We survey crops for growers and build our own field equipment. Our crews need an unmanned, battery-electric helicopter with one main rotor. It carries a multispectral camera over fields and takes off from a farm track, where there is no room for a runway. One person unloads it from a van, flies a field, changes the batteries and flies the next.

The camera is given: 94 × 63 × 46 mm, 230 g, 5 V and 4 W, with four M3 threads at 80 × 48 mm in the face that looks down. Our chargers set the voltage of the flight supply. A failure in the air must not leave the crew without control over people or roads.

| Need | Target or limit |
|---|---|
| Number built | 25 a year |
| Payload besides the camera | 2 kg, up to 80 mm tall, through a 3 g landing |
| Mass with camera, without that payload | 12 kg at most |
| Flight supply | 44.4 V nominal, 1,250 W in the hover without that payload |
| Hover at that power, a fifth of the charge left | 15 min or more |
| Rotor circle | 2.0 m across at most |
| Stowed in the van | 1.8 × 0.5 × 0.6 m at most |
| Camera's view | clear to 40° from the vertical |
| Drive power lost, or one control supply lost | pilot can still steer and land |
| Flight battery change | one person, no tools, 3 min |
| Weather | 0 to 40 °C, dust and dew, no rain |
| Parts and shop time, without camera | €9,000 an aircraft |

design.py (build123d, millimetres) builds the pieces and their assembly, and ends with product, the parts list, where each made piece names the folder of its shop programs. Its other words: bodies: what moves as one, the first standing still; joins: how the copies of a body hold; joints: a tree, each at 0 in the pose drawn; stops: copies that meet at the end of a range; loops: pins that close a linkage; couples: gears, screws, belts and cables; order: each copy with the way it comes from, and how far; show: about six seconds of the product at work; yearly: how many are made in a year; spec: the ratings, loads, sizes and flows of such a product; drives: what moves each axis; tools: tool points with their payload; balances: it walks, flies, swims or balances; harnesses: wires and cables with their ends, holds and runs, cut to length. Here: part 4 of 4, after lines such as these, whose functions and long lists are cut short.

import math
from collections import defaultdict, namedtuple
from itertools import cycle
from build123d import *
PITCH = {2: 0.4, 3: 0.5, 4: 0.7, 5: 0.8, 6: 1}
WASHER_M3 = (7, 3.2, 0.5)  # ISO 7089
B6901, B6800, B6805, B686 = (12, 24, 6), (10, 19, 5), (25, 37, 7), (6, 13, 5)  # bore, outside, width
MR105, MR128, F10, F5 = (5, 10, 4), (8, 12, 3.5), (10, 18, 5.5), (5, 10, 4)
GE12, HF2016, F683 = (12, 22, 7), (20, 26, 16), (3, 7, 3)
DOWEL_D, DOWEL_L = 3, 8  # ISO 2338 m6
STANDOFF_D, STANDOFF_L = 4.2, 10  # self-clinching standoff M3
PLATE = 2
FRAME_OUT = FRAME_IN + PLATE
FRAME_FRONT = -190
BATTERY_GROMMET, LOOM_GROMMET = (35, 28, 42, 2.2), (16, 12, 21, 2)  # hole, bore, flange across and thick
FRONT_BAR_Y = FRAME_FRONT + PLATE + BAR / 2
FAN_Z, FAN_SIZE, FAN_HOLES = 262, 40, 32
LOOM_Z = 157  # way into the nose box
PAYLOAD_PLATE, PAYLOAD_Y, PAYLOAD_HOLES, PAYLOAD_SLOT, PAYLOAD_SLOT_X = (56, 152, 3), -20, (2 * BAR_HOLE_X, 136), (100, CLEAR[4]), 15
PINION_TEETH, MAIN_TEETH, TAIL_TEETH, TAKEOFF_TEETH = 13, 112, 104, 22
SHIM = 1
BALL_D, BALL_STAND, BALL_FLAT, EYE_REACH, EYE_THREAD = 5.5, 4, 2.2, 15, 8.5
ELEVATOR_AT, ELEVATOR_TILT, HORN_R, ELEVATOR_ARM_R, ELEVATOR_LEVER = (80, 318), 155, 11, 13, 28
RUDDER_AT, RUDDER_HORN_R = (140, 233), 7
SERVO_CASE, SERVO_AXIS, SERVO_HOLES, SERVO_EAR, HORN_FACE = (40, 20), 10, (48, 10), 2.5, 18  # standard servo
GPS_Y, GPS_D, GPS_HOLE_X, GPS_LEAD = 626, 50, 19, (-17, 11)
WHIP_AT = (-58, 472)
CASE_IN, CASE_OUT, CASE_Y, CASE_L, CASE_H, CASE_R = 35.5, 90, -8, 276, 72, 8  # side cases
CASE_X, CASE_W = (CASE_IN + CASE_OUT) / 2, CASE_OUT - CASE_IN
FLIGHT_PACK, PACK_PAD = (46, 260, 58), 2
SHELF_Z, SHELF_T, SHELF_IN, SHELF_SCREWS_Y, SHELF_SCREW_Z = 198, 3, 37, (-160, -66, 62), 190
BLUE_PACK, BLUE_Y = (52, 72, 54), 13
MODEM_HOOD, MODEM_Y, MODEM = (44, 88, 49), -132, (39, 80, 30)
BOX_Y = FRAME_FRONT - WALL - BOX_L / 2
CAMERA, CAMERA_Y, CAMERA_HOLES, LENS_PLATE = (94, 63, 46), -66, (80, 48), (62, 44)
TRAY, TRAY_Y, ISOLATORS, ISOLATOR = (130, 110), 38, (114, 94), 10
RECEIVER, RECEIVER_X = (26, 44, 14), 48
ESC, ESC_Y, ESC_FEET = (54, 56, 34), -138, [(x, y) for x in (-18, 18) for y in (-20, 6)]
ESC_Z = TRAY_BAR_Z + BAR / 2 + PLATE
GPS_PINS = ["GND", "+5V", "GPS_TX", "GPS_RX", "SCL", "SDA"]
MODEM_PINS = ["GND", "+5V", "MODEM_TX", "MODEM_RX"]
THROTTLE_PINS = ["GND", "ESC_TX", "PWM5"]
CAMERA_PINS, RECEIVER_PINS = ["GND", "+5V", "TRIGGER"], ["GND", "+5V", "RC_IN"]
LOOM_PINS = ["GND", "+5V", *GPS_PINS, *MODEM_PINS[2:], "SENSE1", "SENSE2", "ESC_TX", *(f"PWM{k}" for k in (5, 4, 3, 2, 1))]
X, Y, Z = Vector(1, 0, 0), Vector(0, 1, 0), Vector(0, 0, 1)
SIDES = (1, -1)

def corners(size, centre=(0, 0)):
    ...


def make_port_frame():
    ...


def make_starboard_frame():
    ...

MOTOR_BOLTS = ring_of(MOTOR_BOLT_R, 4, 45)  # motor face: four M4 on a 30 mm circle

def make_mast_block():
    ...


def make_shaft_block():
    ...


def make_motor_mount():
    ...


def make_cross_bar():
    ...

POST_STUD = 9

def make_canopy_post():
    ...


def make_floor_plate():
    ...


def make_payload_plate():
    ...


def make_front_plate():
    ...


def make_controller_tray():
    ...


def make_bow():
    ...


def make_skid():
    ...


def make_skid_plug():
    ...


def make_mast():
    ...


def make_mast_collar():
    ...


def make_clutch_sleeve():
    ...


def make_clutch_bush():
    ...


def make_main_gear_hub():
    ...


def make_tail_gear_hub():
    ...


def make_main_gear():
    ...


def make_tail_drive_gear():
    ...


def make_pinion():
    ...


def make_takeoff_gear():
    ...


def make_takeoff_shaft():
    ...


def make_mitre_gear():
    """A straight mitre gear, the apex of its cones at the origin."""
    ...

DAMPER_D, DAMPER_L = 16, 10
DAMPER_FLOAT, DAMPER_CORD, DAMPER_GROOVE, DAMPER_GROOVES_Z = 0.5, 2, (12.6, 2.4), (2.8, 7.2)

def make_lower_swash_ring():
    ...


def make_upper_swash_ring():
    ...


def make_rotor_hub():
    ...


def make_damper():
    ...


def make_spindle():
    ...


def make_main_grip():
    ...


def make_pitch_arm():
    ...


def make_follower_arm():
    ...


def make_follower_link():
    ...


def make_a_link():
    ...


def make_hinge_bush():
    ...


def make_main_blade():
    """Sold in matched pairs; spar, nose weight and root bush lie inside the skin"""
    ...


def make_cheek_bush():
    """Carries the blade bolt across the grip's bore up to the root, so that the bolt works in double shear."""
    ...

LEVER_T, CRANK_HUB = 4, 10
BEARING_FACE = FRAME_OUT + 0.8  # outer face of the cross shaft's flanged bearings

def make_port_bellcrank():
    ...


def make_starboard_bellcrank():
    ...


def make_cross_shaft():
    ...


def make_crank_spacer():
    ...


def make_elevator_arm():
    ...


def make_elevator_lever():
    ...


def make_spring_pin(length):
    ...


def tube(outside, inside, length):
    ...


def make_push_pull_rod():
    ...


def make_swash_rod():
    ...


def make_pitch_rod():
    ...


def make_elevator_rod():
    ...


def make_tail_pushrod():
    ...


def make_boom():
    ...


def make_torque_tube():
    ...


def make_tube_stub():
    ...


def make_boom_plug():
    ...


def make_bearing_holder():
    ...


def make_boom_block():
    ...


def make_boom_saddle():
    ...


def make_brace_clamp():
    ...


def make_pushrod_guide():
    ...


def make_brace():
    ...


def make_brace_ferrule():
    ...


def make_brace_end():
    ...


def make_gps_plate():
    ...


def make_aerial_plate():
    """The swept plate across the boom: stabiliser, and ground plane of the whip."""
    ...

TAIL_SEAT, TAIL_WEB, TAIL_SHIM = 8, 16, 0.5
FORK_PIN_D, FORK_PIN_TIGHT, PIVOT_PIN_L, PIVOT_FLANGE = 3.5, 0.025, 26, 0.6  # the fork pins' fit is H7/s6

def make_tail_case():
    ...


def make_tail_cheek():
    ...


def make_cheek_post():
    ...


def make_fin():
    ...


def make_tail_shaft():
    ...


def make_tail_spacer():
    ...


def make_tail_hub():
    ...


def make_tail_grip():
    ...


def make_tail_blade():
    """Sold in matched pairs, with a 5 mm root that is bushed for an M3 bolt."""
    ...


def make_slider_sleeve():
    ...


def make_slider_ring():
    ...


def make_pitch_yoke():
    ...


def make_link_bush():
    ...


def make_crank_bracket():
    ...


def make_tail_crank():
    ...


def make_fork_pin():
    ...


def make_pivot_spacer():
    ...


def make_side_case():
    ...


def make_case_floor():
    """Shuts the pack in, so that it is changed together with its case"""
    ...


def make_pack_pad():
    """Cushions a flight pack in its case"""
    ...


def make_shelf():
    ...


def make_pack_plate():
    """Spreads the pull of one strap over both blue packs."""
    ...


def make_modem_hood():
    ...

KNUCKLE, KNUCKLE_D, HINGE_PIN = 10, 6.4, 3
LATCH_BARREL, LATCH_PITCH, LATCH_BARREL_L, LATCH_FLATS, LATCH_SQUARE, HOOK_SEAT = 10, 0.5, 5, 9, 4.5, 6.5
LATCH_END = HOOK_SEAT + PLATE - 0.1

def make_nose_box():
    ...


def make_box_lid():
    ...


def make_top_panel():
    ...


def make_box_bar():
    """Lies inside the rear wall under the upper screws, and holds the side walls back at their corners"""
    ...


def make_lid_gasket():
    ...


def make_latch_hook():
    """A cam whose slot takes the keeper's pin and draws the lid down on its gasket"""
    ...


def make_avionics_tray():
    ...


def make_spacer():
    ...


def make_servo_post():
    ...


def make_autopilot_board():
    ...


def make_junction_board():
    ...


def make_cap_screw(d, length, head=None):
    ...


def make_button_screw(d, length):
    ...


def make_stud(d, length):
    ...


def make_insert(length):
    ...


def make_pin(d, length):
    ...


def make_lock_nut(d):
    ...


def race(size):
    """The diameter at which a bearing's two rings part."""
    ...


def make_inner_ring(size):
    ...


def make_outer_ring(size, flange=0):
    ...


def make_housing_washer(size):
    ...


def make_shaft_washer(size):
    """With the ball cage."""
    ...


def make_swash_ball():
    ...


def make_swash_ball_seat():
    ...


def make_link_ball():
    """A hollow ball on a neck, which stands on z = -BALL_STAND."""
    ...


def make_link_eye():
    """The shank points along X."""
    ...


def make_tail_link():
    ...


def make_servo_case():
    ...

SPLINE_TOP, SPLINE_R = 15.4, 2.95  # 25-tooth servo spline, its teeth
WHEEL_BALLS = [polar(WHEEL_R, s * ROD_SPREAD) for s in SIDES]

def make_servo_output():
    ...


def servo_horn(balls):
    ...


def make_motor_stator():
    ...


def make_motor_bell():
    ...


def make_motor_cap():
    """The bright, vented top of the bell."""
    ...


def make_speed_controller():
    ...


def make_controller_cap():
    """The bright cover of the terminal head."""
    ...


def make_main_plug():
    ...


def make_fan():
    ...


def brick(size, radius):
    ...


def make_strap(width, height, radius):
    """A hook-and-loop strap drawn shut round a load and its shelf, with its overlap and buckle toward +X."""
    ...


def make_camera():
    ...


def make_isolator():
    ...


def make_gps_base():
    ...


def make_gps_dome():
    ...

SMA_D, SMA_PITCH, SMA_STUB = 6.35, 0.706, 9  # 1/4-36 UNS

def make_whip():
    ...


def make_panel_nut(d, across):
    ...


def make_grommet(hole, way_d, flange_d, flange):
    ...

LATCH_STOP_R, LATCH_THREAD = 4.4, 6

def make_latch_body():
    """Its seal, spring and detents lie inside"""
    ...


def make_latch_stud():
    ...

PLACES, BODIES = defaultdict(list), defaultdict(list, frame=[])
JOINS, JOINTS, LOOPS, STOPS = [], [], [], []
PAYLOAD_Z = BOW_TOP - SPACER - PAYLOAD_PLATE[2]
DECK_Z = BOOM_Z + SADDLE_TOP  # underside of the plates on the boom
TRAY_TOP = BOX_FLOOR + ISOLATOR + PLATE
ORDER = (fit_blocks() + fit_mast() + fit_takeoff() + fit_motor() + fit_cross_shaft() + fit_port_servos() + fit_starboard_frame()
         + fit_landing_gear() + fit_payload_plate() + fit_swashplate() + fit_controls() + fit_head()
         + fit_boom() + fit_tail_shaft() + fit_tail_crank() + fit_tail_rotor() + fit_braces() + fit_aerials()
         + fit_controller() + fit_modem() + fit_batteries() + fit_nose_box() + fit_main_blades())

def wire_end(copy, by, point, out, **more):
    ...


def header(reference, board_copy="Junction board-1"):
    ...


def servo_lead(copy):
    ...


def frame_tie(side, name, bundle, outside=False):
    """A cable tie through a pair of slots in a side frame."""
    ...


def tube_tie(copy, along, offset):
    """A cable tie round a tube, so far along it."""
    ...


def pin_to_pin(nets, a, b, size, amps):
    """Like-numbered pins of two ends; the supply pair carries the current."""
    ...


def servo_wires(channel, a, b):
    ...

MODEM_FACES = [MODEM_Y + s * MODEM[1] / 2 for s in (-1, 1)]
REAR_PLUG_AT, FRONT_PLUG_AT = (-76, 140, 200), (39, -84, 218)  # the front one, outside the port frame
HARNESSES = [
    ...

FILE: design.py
    {"name": "Front pack extension", "after": "@front plate",
     "ends": {"socket": {"by": "JST VH 2", "at": FRONT_PLUG_AT, "out": Y, "mates": "Front pack lead.plug"}, "board": header("J2")},
     "holds": {"tie": frame_tie(-1, "front pack", 6)},
     "runs": [{"via": ["socket", 118, (18, -53, 217), (-16, -38, 205), "tie"], "cover": "braid"}, ["tie", 52, "board"]],
     "wires": pin_to_pin(["GND", "PACK2"], "socket", "board", "AWG16 silicone", 8)},
    {"name": "Port loom", "after": "@front plate",
     "ends": {"servo": servo_lead("Servo case-1"), "esc": wire_end("Speed controller-1", "lead", (0, -133, ESC_Z + 2), -Z),
              "fan": wire_end("Fan-1", "lead", (10, FRONT_BAR_Y, FAN_Z - FAN_SIZE / 2), -Z), "j3": header("J3"), "j7": header("J7"), "j8": header("J8")},
     "holds": {"upper": frame_tie(1, "servo", 5), "lower": frame_tie(1, "pillar", 5)},
     "runs": [["servo", 36, "upper", 82, "lower", 100, "j3"], ["esc", 70, (4, -141, 278), "upper"], ["fan", 105, "lower"], ["lower", 85, "j7"], ["lower", 86, "j8"]],
     "wires": servo_wires(1, "servo", "j3") + pin_to_pin(THROTTLE_PINS, "esc", "j7", "AWG26", 0.01) + pin_to_pin(["GND", "+5V"], "fan", "j8", "AWG26", 0.12)},
    {"name": "Starboard loom", "after": "@modem",
     "ends": {"servo": servo_lead("Servo case-2"), "modem": wire_end("Modem-1", "JST GH 4", (-50, MODEM_FACES[1], 212), Y, row=Z), "j4": header("J4"), "j10": header("J10")},
     "holds": {"upper": frame_tie(-1, "servo", 4), "lower": frame_tie(-1, "pillar", 5)},
     "runs": [["servo", 36, "upper", 82, "lower", 100, "j4"], {"via": ["modem", 95, (-31, -82, 212), "lower", 80, "j10"], "cover": "twisted"}],
     "wires": servo_wires(2, "servo", "j4") + pin_to_pin(MODEM_PINS, "modem", "j10", "AWG26", 0.6)},
    {"name": "Rear loom", "after": "@front plate",
     "ends": {"elevator": servo_lead("Servo case-3"), "tail": servo_lead("Tail servo case-1"), "j5": header("J5"), "j6": header("J6")},
     "holds": {"upper": frame_tie(1, "elevator", 5.5), "lower": frame_tie(1, "rear", 5.5)},
     "runs": [["elevator", 54, (16, 113, 300), "upper"], {"via": ["upper", 93, (22, 92, 240), "lower"], "cover": "braid"},
              ["lower", 95, "j5"], ["tail", 50, "lower", 103, "j6"]],
     "wires": servo_wires(3, "elevator", "j5") + servo_wires(4, "tail", "j6")},
    {"name": "GPS cable", "after": "@front plate",
     "ends": {"gps": wire_end("GPS base-1", "lead", (GPS_LEAD[0], GPS_Y + GPS_LEAD[1], DECK_Z + PLATE), -Z), "board": header("J9")},
     "holds": {**{f"brace{k}": tube_tie("Brace-2", 465 - 105 * k, X.rotate(Axis.Y, 210 - 30 * k) * 6.2) for k in (1, 2, 3, 4)}, "frame": frame_tie(-1, "GPS", 4.6)},
     "runs": [["gps", 140, (-26, 634, 268), (-37, 608, 242), "brace1", 105.5, "brace2", 105.5, "brace3", 105.5, "brace4", 128, (-22, 180, 174), "frame", 116, "board"]],
     "cables": [{"kind": "6x0.14 screened cable", "d": 4, "from": "gps", "to": "board",
                 "cores": [[net, a[-1], b[-1], colour.strip(), amps] for net, a, b, colour, amps in pin_to_pin(GPS_PINS, "gps", "board", "", 0.06)]}]},
    {"name": "Aerial cable", "after": "@modem",
     "ends": {"modem": wire_end("Modem-1", "SMA", (-69, MODEM_FACES[0], 210), -Y, exit=-Z), "whip": wire_end("Whip aerial-1", "SMA", (*WHIP_AT, DECK_Z + SMA_STUB), Z)},
     "holds": {**{f"tape{k}": {"by": "tape", "on": "Starboard frame-1", "at": (-FRAME_OUT - 1.4, y, 183), "along": Y} for k, y in enumerate((-95, 50), 1)},
               "frame": frame_tie(-1, "aerial", 3, outside=True), **{f"boom{k}": tube_tie("Boom-1", along, -X * 14) for k, along in enumerate((180, 300), 1)}},
     "runs": [["modem", 128, (-58, -178, 179), (-38, -155, 181), "tape1", 145.2, "tape2", 117, (-34, 95, 184), "frame", 132, (-35, 192, 272), "boom1", 120.2, "boom2", 145, (-22, 415, 284), (-38, 440, 315), (-49, 457, 336), "whip"]],
     "cables": [{"kind": "coax", "d": 2.5, "from": "modem", "to": "whip", "amps": 0.2}]},
    {"name": "Box loom", "after": "@avionics",
     "ends": {"junction": header("J11"), "autopilot": header("J1", "Autopilot board-1") | {"fitted_in_place": True}},
     "holds": {"tie": {"tie": "Nose box-1", "at": (0, FRAME_FRONT - 10, LOOM_Z - LOOM_GROMMET[1] / 2 + 4), "along": Y}},
     "runs": [{"via": ["junction", 145, (0, -150, 156), "tie", 62, "autopilot"], "cover": "braid"}],
     "wires": pin_to_pin(LOOM_PINS, "junction", "autopilot", "AWG26", 0.6)},
    {"name": "Camera lead", "after": "@avionics",
     "ends": {"camera": wire_end("Camera-1", "JST GH 4", (-28, BOX_Y + CAMERA_Y + CAMERA[1] / 2, 172), Y, row=X), "board": header("J2", "Autopilot board-1")},
     "runs": [["camera", 50, "board"]],
     "wires": pin_to_pin(CAMERA_PINS, "camera", "board", "AWG26", 0.8)},
    {"name": "Receiver lead", "after": "@avionics",
     "ends": {"receiver": wire_end("Receiver-1", "JST GH 3", (RECEIVER_X, BOX_Y + TRAY_Y - 14, TRAY_TOP + RECEIVER[2]), Z, row=Y), "board": header("J3", "Autopilot board-1")},
     "runs": [["receiver", 52, "board"]],
     "wires": pin_to_pin(RECEIVER_PINS, "receiver", "board", "AWG26", 0.08)},
]


# ---------------------------------------------------------------- parts list

def thread(point, along, d, depth, male=False, pitch=None):
    return {"male": male, "d": d, "pitch": pitch or PITCH[d], "from": point, "to": Vector(point) + Vector(along) * depth}


def made(material, finish, *names, **more):
    return {name: {"folder": name.lower().replace("take-off", "takeoff").replace("-", "_").replace(" ", "_"), "material": material, "finish": finish, **more} for name in names}


def bought(name, material, finish, grams, **more):
    return {"bought": name, "material": material, "finish": finish, "grams": grams, **more}


def rings(kind, name, grams=None, parts=("outer", "inner")):
    return {f"{kind} {part}": bought(name, "bearing steel 100Cr6", "steel", round(grams * share, 2)) if grams else {"bought": name} for part, share in zip(parts, (0.7, 0.3))}


BLACK, BLACK_PLASTIC, BRIGHT = "black anodised", "#1b1b1d plastic", "aluminium"
AL6061, AL7075, AL5052, ALLOY_STEEL = "aluminium 6061-T6", "aluminium 7075-T6", "aluminium 5052-H32", "alloy steel 42CrMo4"
MAIN_BLADES = "carbon-epoxy main rotor blade 790 mm, nose-weighted to 26% of its chord, 12 mm root bushed for M5, 1950 rpm, pair matched to 0.1 g"
TAIL_BLADES = "carbon-epoxy tail rotor blade 110 mm, 5 mm root bushed for M3, 10000 rpm, matched pair"
MITRES = "mitre gear, module 1.5, 15 cut and hardened teeth, finish-bored 6 H7 with 2 mm pin hole, bonded MoS2 dry film"
MOTOR = "brushless outrunner helicopter motor 4530, 350 KV, 50 V 4000 W, shaft 6"
SERVO = "digital cyclic servo, standard 40 mm case, 7.4 V, 2.2 N m, 0.07 s per 60 deg"
TAIL_SERVO = "digital tail servo, standard 40 mm case, 7.4 V, 1 N m, 0.05 s per 60 deg"
BALL_LINK = "swivel ball link M3, captive 5.5 mm ball, bore 2"
FLAT_LINK = "tail pitch ball link, 17 mm centres, captive 5.5 mm ball"
SPHERICAL = "spherical plain bearing GE12C, 12 x 22 x 10"
CONTROLLER = "brushless speed controller 50 V 160 A with governor, soft start, current limit, serial telemetry and XT90 anti-spark main plug"
FLIGHT_BATTERY = "lithium polymer battery 6S 22.2 V 10 Ah, with protection, balancer and thermistor, XT90 socket fused at 100 A, and XT30 charging socket fused at 10 A"
LATCH = "sealed quarter-turn latch, coin slot, M10 barrel, 90 degree stop with a sprung detent at each end"
GPS = "GPS receiver and compass puck 50 mm, 5 V 0.3 W"

PIECES = {
    **made(AL7075, BLACK, "Port frame", "Starboard frame", "Rotor hub", "Main grip", "Tail grip", "Lower swash ring", "Upper swash ring", "Follower arm"),
    **made(AL7075, BRIGHT, "Torque tube"),
    **made(AL6061, BLACK, "Mast block", "Shaft block", "Motor mount", "Cross bar", "Floor plate", "Front plate", "Controller tray", "Mast collar", "Main gear hub",
           "Tail gear hub", "Port bellcrank", "Starboard bellcrank", "Elevator arm", "Elevator lever", "Boom", "Brace", "Tail pushrod", "Fin", "Tail crank",
           "Crank bracket", "Payload plate", "Box bar", "Slider ring", "Pitch yoke", "Avionics tray", "Follower link", "A-link"),
    **made(AL6061, BLACK, "Canopy post", threads=[thread((0, 0, -1), -Z, 3, POST_STUD - 1, True)]),
    **made(AL6061, BRIGHT, "Pitch arm", "Tail case", "Tail cheek", "Cheek post", "Boom plug", "Tail spacer", "Crank spacer", "Spacer", "Servo post", "Brace ferrule"),
    **made(AL6061, "#3b4149 paint", "GPS plate", "Aerial plate", "Top panel"),
    **made(AL5052, BLACK, "Skid"),
    **made(ALLOY_STEEL, "steel", "Mast", "Spindle", "Cross shaft"),
    **made("case-hardening steel 16MnCr5", "steel", "Pinion", "Clutch sleeve"),
    **made("stainless steel 303", "stainless steel", "Take-off shaft", "Tube stub", "Tail shaft", "Tail hub", "Cheek bush", "Fork pin"),
    **made("stainless steel 304", "stainless steel", "Push-pull rod", "Swash rod", "Pitch rod", "Elevator rod", "Latch hook"),
    **made("brass C360", "brass", "Hinge bush", "Link bush", "Slider sleeve", "Pivot spacer"),
    **made("phosphor bronze", "bronze", "Clutch bush"),
    **made("acetal (POM)", BLACK_PLASTIC, "Main gear", "Tail drive gear", "Damper"),
    **made("PA6", BLACK_PLASTIC, "Take-off gear"),
    **made("ABS", BLACK_PLASTIC, "Pack plate", "Case floor", "Skid plug"),
    **made("foam", "black rubber", "Pack pad", "Lid gasket"),
    **made("rubber NBR", "black rubber", "Bearing holder"),
    **made("PA12", "#2c2f35 plastic", "Bow"),
    **made("PA12", BLACK_PLASTIC, "Boom block", "Boom saddle", "Brace clamp", "Pushrod guide", "Brace end", "Side case", "Shelf", "Modem hood", "Nose box", "Box lid"),
    **made("FR4", "green plastic", "Autopilot board", "Junction board"),
    **{f"Screw M3x{length}": {"bought": f"ISO7380 M3x{length}", "finish": "stainless steel"} for length in (6, 8, 10, 12, 16, 18, 20, 25)},
    **{name: {"bought": standard} for name, standard in {
        "Screw M2x8": "ISO4762 M2x8", "Screw M2x10": "ISO4762 M2x10", "Screw M3x35": "ISO4762 M3x35", "Bolt M4x16": "ISO4762 M4x16",
        "Screw M6x12": "ISO7380 M6x12", "Washer M3": "ISO7089 M3", "Washer M6": "ISO7089 M6",
        "Set screw M3x3": "ISO4026 M3x3", "Set screw M4x4": "ISO4026 M4x4", "Stud M3x14": "ROD M3x14", "Lock nut M3": "ISO10511 M3",
        "Lock nut M4": "ISO10511 M4", "Lock nut M5": "ISO7040 M5", "O-ring": "ORING 12x2"}.items()},
    **{f"Insert M3x{length}": {"bought": f"INSERT M3x{length}"} for length in (4, 6)},
    "Pivot pin": {"bought": f"ISO2338 {DOWEL_D}x{PIVOT_PIN_L}"},
    "Dowel": {"bought": f"ISO2338 {DOWEL_D}x{DOWEL_L}"},
    "Hinge pin": bought("hinge pin 3 x 30, one end knurled to 3.25", "stainless steel 303", "stainless steel", 1.7),  # drawn without its knurl
    "Keeper pin": bought("grooved pin ISO 8740 3 x 8, its ridges 3.2 across", "stainless steel 303", "stainless steel", 0.45),  # drawn without its grooves
    "Main blade": bought(MAIN_BLADES, "carbon fibre", "#8492a6 paint", 240),
    "Tail blade": bought(TAIL_BLADES, "carbon fibre", BLACK_PLASTIC, 8),
    "Mitre gear": bought(MITRES, "steel C45", "blackened steel", 14),
    "Blade bolt": bought("main blade bolt M5 x 38, class 12.9, plain shank 27", ALLOY_STEEL, "blackened steel", 6.5, threads=[thread((0, 0, -27), -Z, 5, 11, True)]),
    "Cross bolt": bought("mast bolt M4 x 25, class 12.9, plain shank 17.5", ALLOY_STEEL, "blackened steel", 3.3, threads=[thread((0, 0, -17.5), -Z, 4, 7.5, True)]),
    "Tail blade bolt": bought("tail blade bolt M3 x 20, class 12.9, plain shank 13", ALLOY_STEEL, "blackened steel", 1.3, threads=[thread((0, 0, -13), -Z, 3, 7, True)]),
    "Standoff": {"bought": f"STANDOFF M3x{STANDOFF_L}"},
    **{f"Spring pin 2x{length}": bought(f"slotted spring pin ISO 8752 2 x {length}, heavy duty, 2.82 kN", "spring steel", "blackened steel", round(0.015 * length, 2))
       for length in (8, 10, 12, 14)},
    **rings("Mast bearing", "BEARING 6901"),
    **rings("Grip bearing", "BEARING 6800"),
    **rings("Swash bearing", "BEARING 6805"),
    **rings("Shaft bearing", "BEARING 686"),
    **rings("Small bearing", "ball bearing MR105ZZ, 5 x 10 x 4", 1.3),
    **rings("Flanged bearing", "flanged ball bearing MF105ZZ, 5 x 10 x 4", 1.4),
    **rings("Pivot bearing", "flanged ball bearing F683ZZ, 3 x 7 x 3", 0.6),
    **rings("Thin bearing", "ball bearing MR128ZZ, 8 x 12 x 3.5", 1),
    **rings("Grip thrust", "thrust ball bearing F10-18M, 10 x 18 x 5.5", 5.2, ("shaft washer", "housing washer")),
    **rings("Tail thrust", "thrust ball bearing F5-10M, 5 x 10 x 4", 1.2, ("shaft washer", "housing washer")),
    "Grip shim": bought("shim washer 10 x 13 x 1", "spring steel", "steel", 0.4),
    "Tail shim": bought("shim washer 5 x 6.5 x 0.5", "spring steel", "steel", 0.05),
    "End washer": bought("hardened washer 3 x 6 x 1", "spring steel", "steel", 0.17),
    "Roller clutch": bought("drawn cup roller clutch HF2016, 20 x 26 x 16, 28.5 N m", "bearing steel 100Cr6", "steel", 17),
    "Swash ball": bought(SPHERICAL, "bearing steel 100Cr6", "chrome", 9),
    "Swash ball seat": bought(SPHERICAL, "bearing steel 100Cr6", "steel", 7),
    "Link eye": bought(BALL_LINK, "PA6", BLACK_PLASTIC, 0.3, threads=[thread((EYE_REACH, 0, 0), -X, 3, EYE_THREAD)]),
    "Link ball": bought(BALL_LINK, "stainless steel 304", "chrome", 0.6),
    "Tail link": bought(FLAT_LINK, "PA6", BLACK_PLASTIC, 0.3),
    "Tail link ball": bought(FLAT_LINK, "stainless steel 304", "chrome", 0.6),
    "Motor stator": bought(MOTOR, "copper on silicon steel", BLACK, 285, threads=[thread((*p, 0), Z, 4, 8.8) for p in MOTOR_BOLTS]),
    "Motor bell": bought(MOTOR, "steel", "black paint", 170),
    "Motor cap": bought(MOTOR, AL7075, BRIGHT, 18),
    "Servo case": bought(SERVO, "PA6-GF30", BLACK_PLASTIC, 66),
    "Servo output": bought(SERVO, "steel", "steel", 1.5, threads=[thread((0, 0, SPLINE_TOP), -Z, 3, 6.4)]),
    "Tail servo case": bought(TAIL_SERVO, "PA6-GF30", BLACK_PLASTIC, 62),
    "Tail servo output": bought(TAIL_SERVO, "steel", "steel", 1.5, threads=[thread((0, 0, SPLINE_TOP), -Z, 3, 6.4)]),
    "Servo wheel": bought("two-arm aluminium servo horn, 25-tooth spline", AL6061, BLACK, 3, threads=[thread((*p, HORN_FACE), -Z, 2, LEVER_T) for p in WHEEL_BALLS]),
    "Servo arm": bought("one-arm aluminium servo horn, 25-tooth spline", AL6061, BLACK, 2, threads=[thread((HORN_R, 0, HORN_FACE), -Z, 2, LEVER_T)]),
    "Tail servo arm": bought("short aluminium servo horn, 25-tooth spline", AL6061, BLACK, 1.7, threads=[thread((RUDDER_HORN_R, 0, HORN_FACE), -Z, 2, LEVER_T)]),
    "Speed controller": bought(CONTROLLER, AL6061, "dark grey anodised", 215, threads=[thread((*p, 0), Z, 3, 7) for p in ESC_FEET]),
    "Controller cap": bought(CONTROLLER, AL6061, BRIGHT, 4),
    "Main plug": bought(CONTROLLER, "PA6", "#d3242b plastic", 10),
    "Charging plug": bought("XT60 plug with hood, 30 A", "PA6", "#d3242b plastic", 4),
    "Battery grommet": bought("rubber grommet for a 35 mm hole, 35 x 28, 2 mm panel", "rubber", "black rubber", 5.3),
    "Loom grommet": bought("rubber grommet for a 16 mm hole, 16 x 12, 2 mm panel", "rubber", "black rubber", 1.3),
    "Latch body": bought(LATCH, "zinc", "grey anodised", 7, threads=[thread((0, 0, 0), -Z, LATCH_BARREL, LATCH_BARREL_L, True, LATCH_PITCH)]),
    "Latch stud": bought(LATCH, "stainless steel 303", "stainless steel", 4, threads=[thread((0, 0, -LATCH_END), Z, 3, LATCH_THREAD)]),
    "Latch nut": bought("panel nut M10 x 0.5, 13 across flats", "brass C360", "brass", 1.1, threads=[thread((0, 0, 0), Z, LATCH_BARREL, 2, False, LATCH_PITCH)]),
    "Peg screw": bought("low head cap screw DIN 7984 M3 x 8", "stainless steel 304", "stainless steel", 0.7, threads=[thread((0, 0, 0), -Z, 3, 8, True)]),
    "Fan": bought("axial fan 40 x 40 x 10, 5 V 0.6 W", "PBT-GF30", BLACK_PLASTIC, 14),
    "Flight pack": bought(FLIGHT_BATTERY, "lithium polymer cells", BLACK_PLASTIC, 1380),
    "Blue pack": bought("lithium-ion battery 2S2P 26650, 7.4 V 10 Ah, with protection and thermistor", "lithium-ion cells", "#1d6fd0 plastic", 375),
    "Case strap": bought("hook-and-loop battery strap 20 x 330", "fabric", "black fabric", 7),
    "Pack strap": bought("hook-and-loop battery strap 20 x 280", "fabric", "black fabric", 6),
    "Modem strap": bought("hook-and-loop battery strap 20 x 250", "fabric", "black fabric", 5),
    "Modem": bought("telemetry modem 900 MHz, 5 V 3 W", AL6061, BLACK, 120),
    "Receiver": bought("pilot's receiver 2.4 GHz, serial output, 5 V 0.4 W", "ABS", BLACK_PLASTIC, 14),
    "Camera": bought("multispectral camera, five bands, 5 V 4 W", AL6061, "dark grey paint", 230, threads=[thread((*p, 0), Z, 3, 7) for p in corners(CAMERA_HOLES)]),
    "Isolator": bought("silicone vibration mount 10 x 10, two tapped holes M3", "silicone", "black rubber", 2,
                       threads=[thread((0, 0, 0), Z, 3, 4.6), thread((0, 0, ISOLATOR), -Z, 3, 4.6)]),
    "GPS base": bought(GPS, "ASA", BLACK_PLASTIC, 30, threads=[thread((s * GPS_HOLE_X, 0, 0), Z, 3, 7) for s in SIDES]),
    "GPS dome": bought(GPS, "ASA", "white plastic", 15),
    "Whip aerial": bought("whip aerial 900 MHz, SMA bulkhead mount", "TPE", BLACK_PLASTIC, 24, threads=[thread((0, 0, 0), Z, SMA_D, SMA_STUB, True, SMA_PITCH)]),
    "Aerial nut": bought("SMA bulkhead nut 1/4-36", "brass C360", "brass", 0.5, threads=[thread((0, 0, 0), Z, SMA_D, 2, False, SMA_PITCH)]),
}


def copies(name, piece):
    return [place * piece for place in PLACES[name]]


if __name__ == "__main__":
    assembly = Compound(children=[
        *copies("Port frame", make_port_frame()),  # Port frame
        *copies("Starboard frame", make_starboard_frame()),  # Starboard frame
        *copies("Rotor hub", make_rotor_hub()),  # Rotor hub
        *copies("Main grip", make_main_grip()),  # Main grip
        *copies("Tail grip", make_tail_grip()),  # Tail grip
        *copies("Lower swash ring", make_lower_swash_ring()),  # Lower swash ring
        *copies("Upper swash ring", make_upper_swash_ring()),  # Upper swash ring
        *copies("Follower arm", make_follower_arm()),  # Follower arm
        *copies("Torque tube", make_torque_tube()),  # Torque tube
        *copies("Mast block", make_mast_block()),  # Mast block
        *copies("Shaft block", make_shaft_block()),  # Shaft block
        *copies("Motor mount", make_motor_mount()),  # Motor mount
        *copies("Cross bar", make_cross_bar()),  # Cross bar
        *copies("Floor plate", make_floor_plate()),  # Floor plate
        *copies("Front plate", make_front_plate()),  # Front plate
        *copies("Payload plate", make_payload_plate()),  # Payload plate
        *copies("Box bar", make_box_bar()),  # Box bar
        *copies("Controller tray", make_controller_tray()),  # Controller tray
        *copies("Mast collar", make_mast_collar()),  # Mast collar
        *copies("Main gear hub", make_main_gear_hub()),  # Main gear hub
        *copies("Tail gear hub", make_tail_gear_hub()),  # Tail gear hub
        *copies("Port bellcrank", make_port_bellcrank()),  # Port bellcrank
        *copies("Starboard bellcrank", make_starboard_bellcrank()),  # Starboard bellcrank
        *copies("Elevator arm", make_elevator_arm()),  # Elevator arm
        *copies("Elevator lever", make_elevator_lever()),  # Elevator lever
        *copies("Boom", make_boom()),  # Boom
        *copies("Brace", make_brace()),  # Brace
        *copies("Brace ferrule", make_brace_ferrule()),  # Brace ferrule
        *copies("Tail pushrod", make_tail_pushrod()),  # Tail pushrod
        *copies("Fin", make_fin()),  # Fin
        *copies("Tail crank", make_tail_crank()),  # Tail crank
        *copies("Fork pin", make_fork_pin()),  # Fork pin
        *copies("Pivot spacer", make_pivot_spacer()),  # Pivot spacer
        *copies("Slider ring", make_slider_ring()),  # Slider ring
        *copies("Pitch yoke", make_pitch_yoke()),  # Pitch yoke
        *copies("Avionics tray", make_avionics_tray()),  # Avionics tray
        *copies("Pitch arm", make_pitch_arm()),  # Pitch arm
        *copies("Canopy post", make_canopy_post()),  # Canopy post
        *copies("Tail case", make_tail_case()),  # Tail case
        *copies("Tail cheek", make_tail_cheek()),  # Tail cheek
        *copies("Cheek post", make_cheek_post()),  # Cheek post
        *copies("Boom plug", make_boom_plug()),  # Boom plug
        *copies("Tail spacer", make_tail_spacer()),  # Tail spacer
        *copies("Crank spacer", make_crank_spacer()),  # Crank spacer
        *copies("Spacer", make_spacer()),  # Spacer
        *copies("Servo post", make_servo_post()),  # Servo post
        *copies("Latch hook", make_latch_hook()),  # Latch hook
        *copies("GPS plate", make_gps_plate()),  # GPS plate
        *copies("Aerial plate", make_aerial_plate()),  # Aerial plate
        *copies("Top panel", make_top_panel()),  # Top panel
        *copies("Skid", make_skid()),  # Skid
        *copies("Mast", make_mast()),  # Mast
        *copies("Spindle", make_spindle()),  # Spindle
        *copies("Pinion", make_pinion()),  # Pinion
        *copies("Clutch sleeve", make_clutch_sleeve()),  # Clutch sleeve
        *copies("Take-off shaft", make_takeoff_shaft()),  # Take-off shaft
        *copies("Tube stub", make_tube_stub()),  # Tube stub
        *copies("Tail shaft", make_tail_shaft()),  # Tail shaft
        *copies("Tail hub", make_tail_hub()),  # Tail hub
        *copies("Cross shaft", make_cross_shaft()),  # Cross shaft
        *copies("Grip shim", tube(13, B6800[0], SHIM)),  # Grip shim
        *copies("Tail shim", tube(race(MR105), MR105[0], TAIL_SHIM)),  # Tail shim
        *copies("Push-pull rod", make_push_pull_rod()),  # Push-pull rod
        *copies("Swash rod", make_swash_rod()),  # Swash rod
        *copies("Pitch rod", make_pitch_rod()),  # Pitch rod
        *copies("Elevator rod", make_elevator_rod()),  # Elevator rod
        *copies("Hinge bush", make_hinge_bush()),  # Hinge bush
        *copies("Link bush", make_link_bush()),  # Link bush
        *copies("Cheek bush", make_cheek_bush()),  # Cheek bush
        *copies("End washer", tube(6, 3.05, SHIM)),  # End washer
        *copies("Slider sleeve", make_slider_sleeve()),  # Slider sleeve
        *copies("Clutch bush", make_clutch_bush()),  # Clutch bush
        *copies("Main gear", make_main_gear()),  # Main gear
        *copies("Tail drive gear", make_tail_drive_gear()),  # Tail drive gear
        *copies("Damper", make_damper()),  # Damper
        *copies("Take-off gear", make_takeoff_gear()),  # Take-off gear
        *copies("Pack plate", make_pack_plate()),  # Pack plate
        *copies("Skid plug", make_skid_plug()),  # Skid plug
        *copies("Pack pad", make_pack_pad()),  # Pack pad
        *copies("Bearing holder", make_bearing_holder()),  # Bearing holder
        *copies("Main blade", make_main_blade()),  # Main blade
        *copies("Bow", make_bow()),  # Bow
        *copies("Boom block", make_boom_block()),  # Boom block
        *copies("Mitre gear", make_mitre_gear()),  # Mitre gear
        *copies("Follower link", make_follower_link()),  # Follower link
        *copies("A-link", make_a_link()),  # A-link
        *copies("Boom saddle", make_boom_saddle()),  # Boom saddle
        *copies("Brace clamp", make_brace_clamp()),  # Brace clamp
        *copies("Pushrod guide", make_pushrod_guide()),  # Pushrod guide
        *copies("Brace end", make_brace_end()),  # Brace end
        *copies("Tail blade", make_tail_blade()),  # Tail blade
        *copies("Crank bracket", make_crank_bracket()),  # Crank bracket
        *copies("Side case", make_side_case()),  # Side case
        *copies("Case floor", make_case_floor()),  # Case floor
        *copies("Shelf", make_shelf()),  # Shelf
        *copies("Modem hood", make_modem_hood()),  # Modem hood
        *copies("Nose box", make_nose_box()),  # Nose box
        *copies("Box lid", make_box_lid()),  # Box lid
        *copies("Lid gasket", make_lid_gasket()),  # Lid gasket
        *copies("Autopilot board", make_autopilot_board()),  # Autopilot board
        *copies("Junction board", make_junction_board()),  # Junction board
        *copies("Screw M3x6", make_button_screw(3, 6)),  # Screw M3x6
        *copies("Screw M3x8", make_button_screw(3, 8)),  # Screw M3x8
        *copies("Screw M3x10", make_button_screw(3, 10)),  # Screw M3x10
        *copies("Screw M3x12", make_button_screw(3, 12)),  # Screw M3x12
        *copies("Screw M3x16", make_button_screw(3, 16)),  # Screw M3x16
        *copies("Screw M3x18", make_button_screw(3, 18)),  # Screw M3x18
        *copies("Screw M3x20", make_button_screw(3, 20)),  # Screw M3x20
        *copies("Screw M3x25", make_button_screw(3, 25)),  # Screw M3x25
        *copies("Screw M2x8", make_cap_screw(2, 8)),  # Screw M2x8
        *copies("Screw M2x10", make_cap_screw(2, 10)),  # Screw M2x10
        *copies("Screw M3x35", make_cap_screw(3, 35)),  # Screw M3x35
        *copies("Peg screw", make_cap_screw(3, 8, PLATE)),  # Peg screw
        *copies("Bolt M4x16", make_cap_screw(4, 16)),  # Bolt M4x16
        *copies("Cross bolt", make_cap_screw(4, 25)),  # Cross bolt
        *copies("Blade bolt", make_button_screw(5, 38)),  # Blade bolt
        *copies("Tail blade bolt", make_button_screw(3, 20)),  # Tail blade bolt
        *copies("Standoff", tube(STANDOFF_D, 3, STANDOFF_L)),  # Standoff
        *copies("Screw M6x12", make_button_screw(6, 12)),  # Screw M6x12
        *copies("Washer M3", tube(*WASHER_M3)),  # Washer M3
        *copies("Washer M6", tube(12, 6.4, 1.6)),  # Washer M6
        *copies("Set screw M3x3", make_stud(3, 3)),  # Set screw M3x3
        *copies("Set screw M4x4", make_stud(4, 4)),  # Set screw M4x4
        *copies("Stud M3x14", make_stud(3, 14)),  # Stud M3x14
        *copies("Lock nut M3", make_lock_nut(3)),  # Lock nut M3
        *copies("Lock nut M4", make_lock_nut(4)),  # Lock nut M4
        *copies("Lock nut M5", make_lock_nut(5)),  # Lock nut M5
        *copies("O-ring", Torus((DAMPER_D + DAMPER_GROOVE[0]) / 4, DAMPER_CORD / 2)),  # O-ring
        *copies("Battery grommet", make_grommet(*BATTERY_GROMMET)),  # Battery grommet
        *copies("Loom grommet", make_grommet(*LOOM_GROMMET)),  # Loom grommet
        *copies("Insert M3x4", make_insert(4)),  # Insert M3x4
        *copies("Insert M3x6", make_insert(6)),  # Insert M3x6
        *copies("Spring pin 2x8", make_spring_pin(8)),  # Spring pin 2x8
        *copies("Spring pin 2x10", make_spring_pin(10)),  # Spring pin 2x10
        *copies("Spring pin 2x12", make_spring_pin(12)),  # Spring pin 2x12
        *copies("Spring pin 2x14", make_spring_pin(14)),  # Spring pin 2x14
        *copies("Pivot pin", make_pin(DOWEL_D, PIVOT_PIN_L)),  # Pivot pin
        *copies("Dowel", make_pin(DOWEL_D, DOWEL_L)),  # Dowel
        *copies("Keeper pin", make_pin(DOWEL_D, DOWEL_L)),  # Keeper pin
        *copies("Hinge pin", make_pin(HINGE_PIN, 3 * KNUCKLE)),  # Hinge pin
        *copies("Mast bearing outer", make_outer_ring(B6901)),  # Mast bearing outer
        *copies("Mast bearing inner", make_inner_ring(B6901)),  # Mast bearing inner
        *copies("Grip bearing outer", make_outer_ring(B6800)),  # Grip bearing outer
        *copies("Grip bearing inner", make_inner_ring(B6800)),  # Grip bearing inner
        *copies("Swash bearing outer", make_outer_ring(B6805)),  # Swash bearing outer
        *copies("Swash bearing inner", make_inner_ring(B6805)),  # Swash bearing inner
        *copies("Shaft bearing outer", make_outer_ring(B686)),  # Shaft bearing outer
        *copies("Shaft bearing inner", make_inner_ring(B686)),  # Shaft bearing inner
        *copies("Small bearing outer", make_outer_ring(MR105)),  # Small bearing outer
        *copies("Small bearing inner", make_inner_ring(MR105)),  # Small bearing inner
        *copies("Flanged bearing outer", make_outer_ring(MR105, BEARING_FACE - FRAME_OUT)),  # Flanged bearing outer
        *copies("Flanged bearing inner", make_inner_ring(MR105)),  # Flanged bearing inner
        *copies("Pivot bearing outer", make_outer_ring(F683, PIVOT_FLANGE)),  # Pivot bearing outer
        *copies("Pivot bearing inner", make_inner_ring(F683)),  # Pivot bearing inner
        *copies("Thin bearing outer", make_outer_ring(MR128)),  # Thin bearing outer
        *copies("Thin bearing inner", make_inner_ring(MR128)),  # Thin bearing inner
        *copies("Grip thrust housing washer", make_housing_washer(F10)),  # Grip thrust housing washer
        *copies("Grip thrust shaft washer", make_shaft_washer(F10)),  # Grip thrust shaft washer
        *copies("Tail thrust housing washer", make_housing_washer(F5)),  # Tail thrust housing washer
        *copies("Tail thrust shaft washer", make_shaft_washer(F5)),  # Tail thrust shaft washer
        *copies("Roller clutch", tube(HF2016[1], HF2016[0], HF2016[2])),  # Roller clutch
        *copies("Swash ball", make_swash_ball()),  # Swash ball
        *copies("Swash ball seat", make_swash_ball_seat()),  # Swash ball seat
        *copies("Link eye", make_link_eye()),  # Link eye
        *copies("Link ball", make_link_ball()),  # Link ball
        *copies("Tail link", make_tail_link()),  # Tail link
        *copies("Tail link ball", make_link_ball()),  # Tail link ball
        *copies("Motor stator", make_motor_stator()),  # Motor stator
        *copies("Motor bell", make_motor_bell()),  # Motor bell
        *copies("Motor cap", make_motor_cap()),  # Motor cap
        *copies("Servo case", make_servo_case()),  # Servo case
        *copies("Servo output", make_servo_output()),  # Servo output
        *copies("Tail servo case", make_servo_case()),  # Tail servo case
        *copies("Tail servo output", make_servo_output()),  # Tail servo output
        *copies("Servo wheel", servo_horn(WHEEL_BALLS)),  # Servo wheel
        *copies("Servo arm", servo_horn([(HORN_R, 0)])),  # Servo arm
        *copies("Tail servo arm", servo_horn([(RUDDER_HORN_R, 0)])),  # Tail servo arm
        *copies("Speed controller", make_speed_controller()),  # Speed controller
        *copies("Controller cap", make_controller_cap()),  # Controller cap
        *copies("Main plug", make_main_plug()),  # Main plug
        *copies("Charging plug", brick((8.2, 15.5, 24), 2)),  # Charging plug
        *copies("Fan", make_fan()),  # Fan
        *copies("Flight pack", brick(FLIGHT_PACK, 3)),  # Flight pack
        *copies("Blue pack", brick(BLUE_PACK, 6)),  # Blue pack
        *copies("Case strap", make_strap(CASE_W, CASE_H + PLATE, CASE_R - 0.5)),  # Case strap
        *copies("Pack strap", make_strap(BLUE_PACK[0], BLUE_PACK[2] + PLATE + SHELF_T, 5)),  # Pack strap
        *copies("Modem strap", make_strap(MODEM_HOOD[0], MODEM_HOOD[2] + SHELF_T, 3)),  # Modem strap
        *copies("Modem", brick(MODEM, 1)),  # Modem
        *copies("Receiver", brick(RECEIVER, 1.5)),  # Receiver
        *copies("Camera", make_camera()),  # Camera
        *copies("Isolator", make_isolator()),  # Isolator

        *copies("Latch body", make_latch_body()),  # Latch body
        *copies("Latch stud", make_latch_stud()),  # Latch stud
        *copies("Latch nut", make_panel_nut(LATCH_BARREL, 13)),  # Latch nut
        *copies("GPS base", make_gps_base()),  # GPS base
        *copies("GPS dome", make_gps_dome()),  # GPS dome
        *copies("Whip aerial", make_whip()),  # Whip aerial
        *copies("Aerial nut", make_panel_nut(SMA_D, 8)),  # Aerial nut
    ])

product = {
    "name": "Unmanned agricultural survey helicopter",
    "yearly": 25,
    "pieces": PIECES,
    "bodies": dict(BODIES),
    # Inserts are heat-set and standoffs clinched ("press"), straps close by hook and loop ("tie"), receiver and pads sit on tape ("glue")
    # Every screw in a metal thread without a lock nut has threadlocker, and the nylon of a link eye grips its rod; neither is listed
    "joins": JOINS,
    # Swashplate, links and blade pitch have no stops: their ranges are those that the autopilot allows
    "joints": JOINTS,
    "stops": STOPS,
    "loops": LOOPS,
    "couples": [
        {"follows": "motor", "drive": "rotor", "ratio": MAIN_TEETH / PINION_TEETH, "between": ["Pinion-1", "Main gear-1"]},
        {"follows": "take-off", "drive": "rotor", "ratio": TAIL_TEETH / TAKEOFF_TEETH, "between": ["Take-off gear-1", "Tail drive gear-1"]},
        {"follows": "torque tube", "drive": "take-off", "ratio": 1, "between": ["Mitre gear-2", "Mitre gear-1"]},
        {"follows": "tail rotor", "drive": "torque tube", "ratio": 1, "between": ["Mitre gear-4", "Mitre gear-3"]},
    ],
    "drives": [
        # The controller's limit of 85 A sets the peak, 70% of the roller clutch's rating; the governor holds 1500 rpm at 83% throttle
        {"joint": "rotor", "by": ["Motor stator-1", "Motor bell-1"], "rated": 12, "peak": 20, "speed": 1500 * 6},
        *[{"joint": name + " servo", "by": [f"Servo case-{k}", f"Servo output-{k}"], "rated": 0.75, "peak": 2.2, "speed": 850}
          for k, name in enumerate(("port", "starboard", "elevator"), 1)],
        {"joint": "tail servo", "by": ["Tail servo case-1", "Tail servo output-1"], "rated": 0.35, "peak": 1, "speed": 1200},
    ],
    "tools": [{"on": "Payload plate-1", "at": [0, PAYLOAD_Y - 28, PAYLOAD_Z], "payload_kg": 2}],  # slid forward to balance the tail
    "balances": True,
    "harnesses": HARNESSES,
    "order": ORDER,
    "show": [
        {"move": {"rotor": 120, "port servo": 22, "starboard servo": 22, "elevator servo": 22, "tail servo": 22}, "seconds": 2, "steady": True},
        {"move": {"rotor": 195, "port servo": 8, "starboard servo": 8, "elevator servo": 28, "tail servo": 10}, "seconds": 1.25, "steady": True},
        {"move": {"rotor": 270, "port servo": 26, "starboard servo": 2, "elevator servo": 14, "tail servo": -20}, "seconds": 1.25, "steady": True},
        {"move": {"rotor": 360, "port servo": 0, "starboard servo": 0, "elevator servo": 0, "tail servo": 0}, "seconds": 1.5, "steady": True},
    ],
    "spec": {"grams": 10200, "volts": 44.4, "watts": 1250,
             # The whole payload in a 3 g landing, under the mast or at the camera
             "loads": [{"on": copy, "newtons": 60, "way": -Z} for copy in ("Payload plate-1", "Camera-1")]},
}
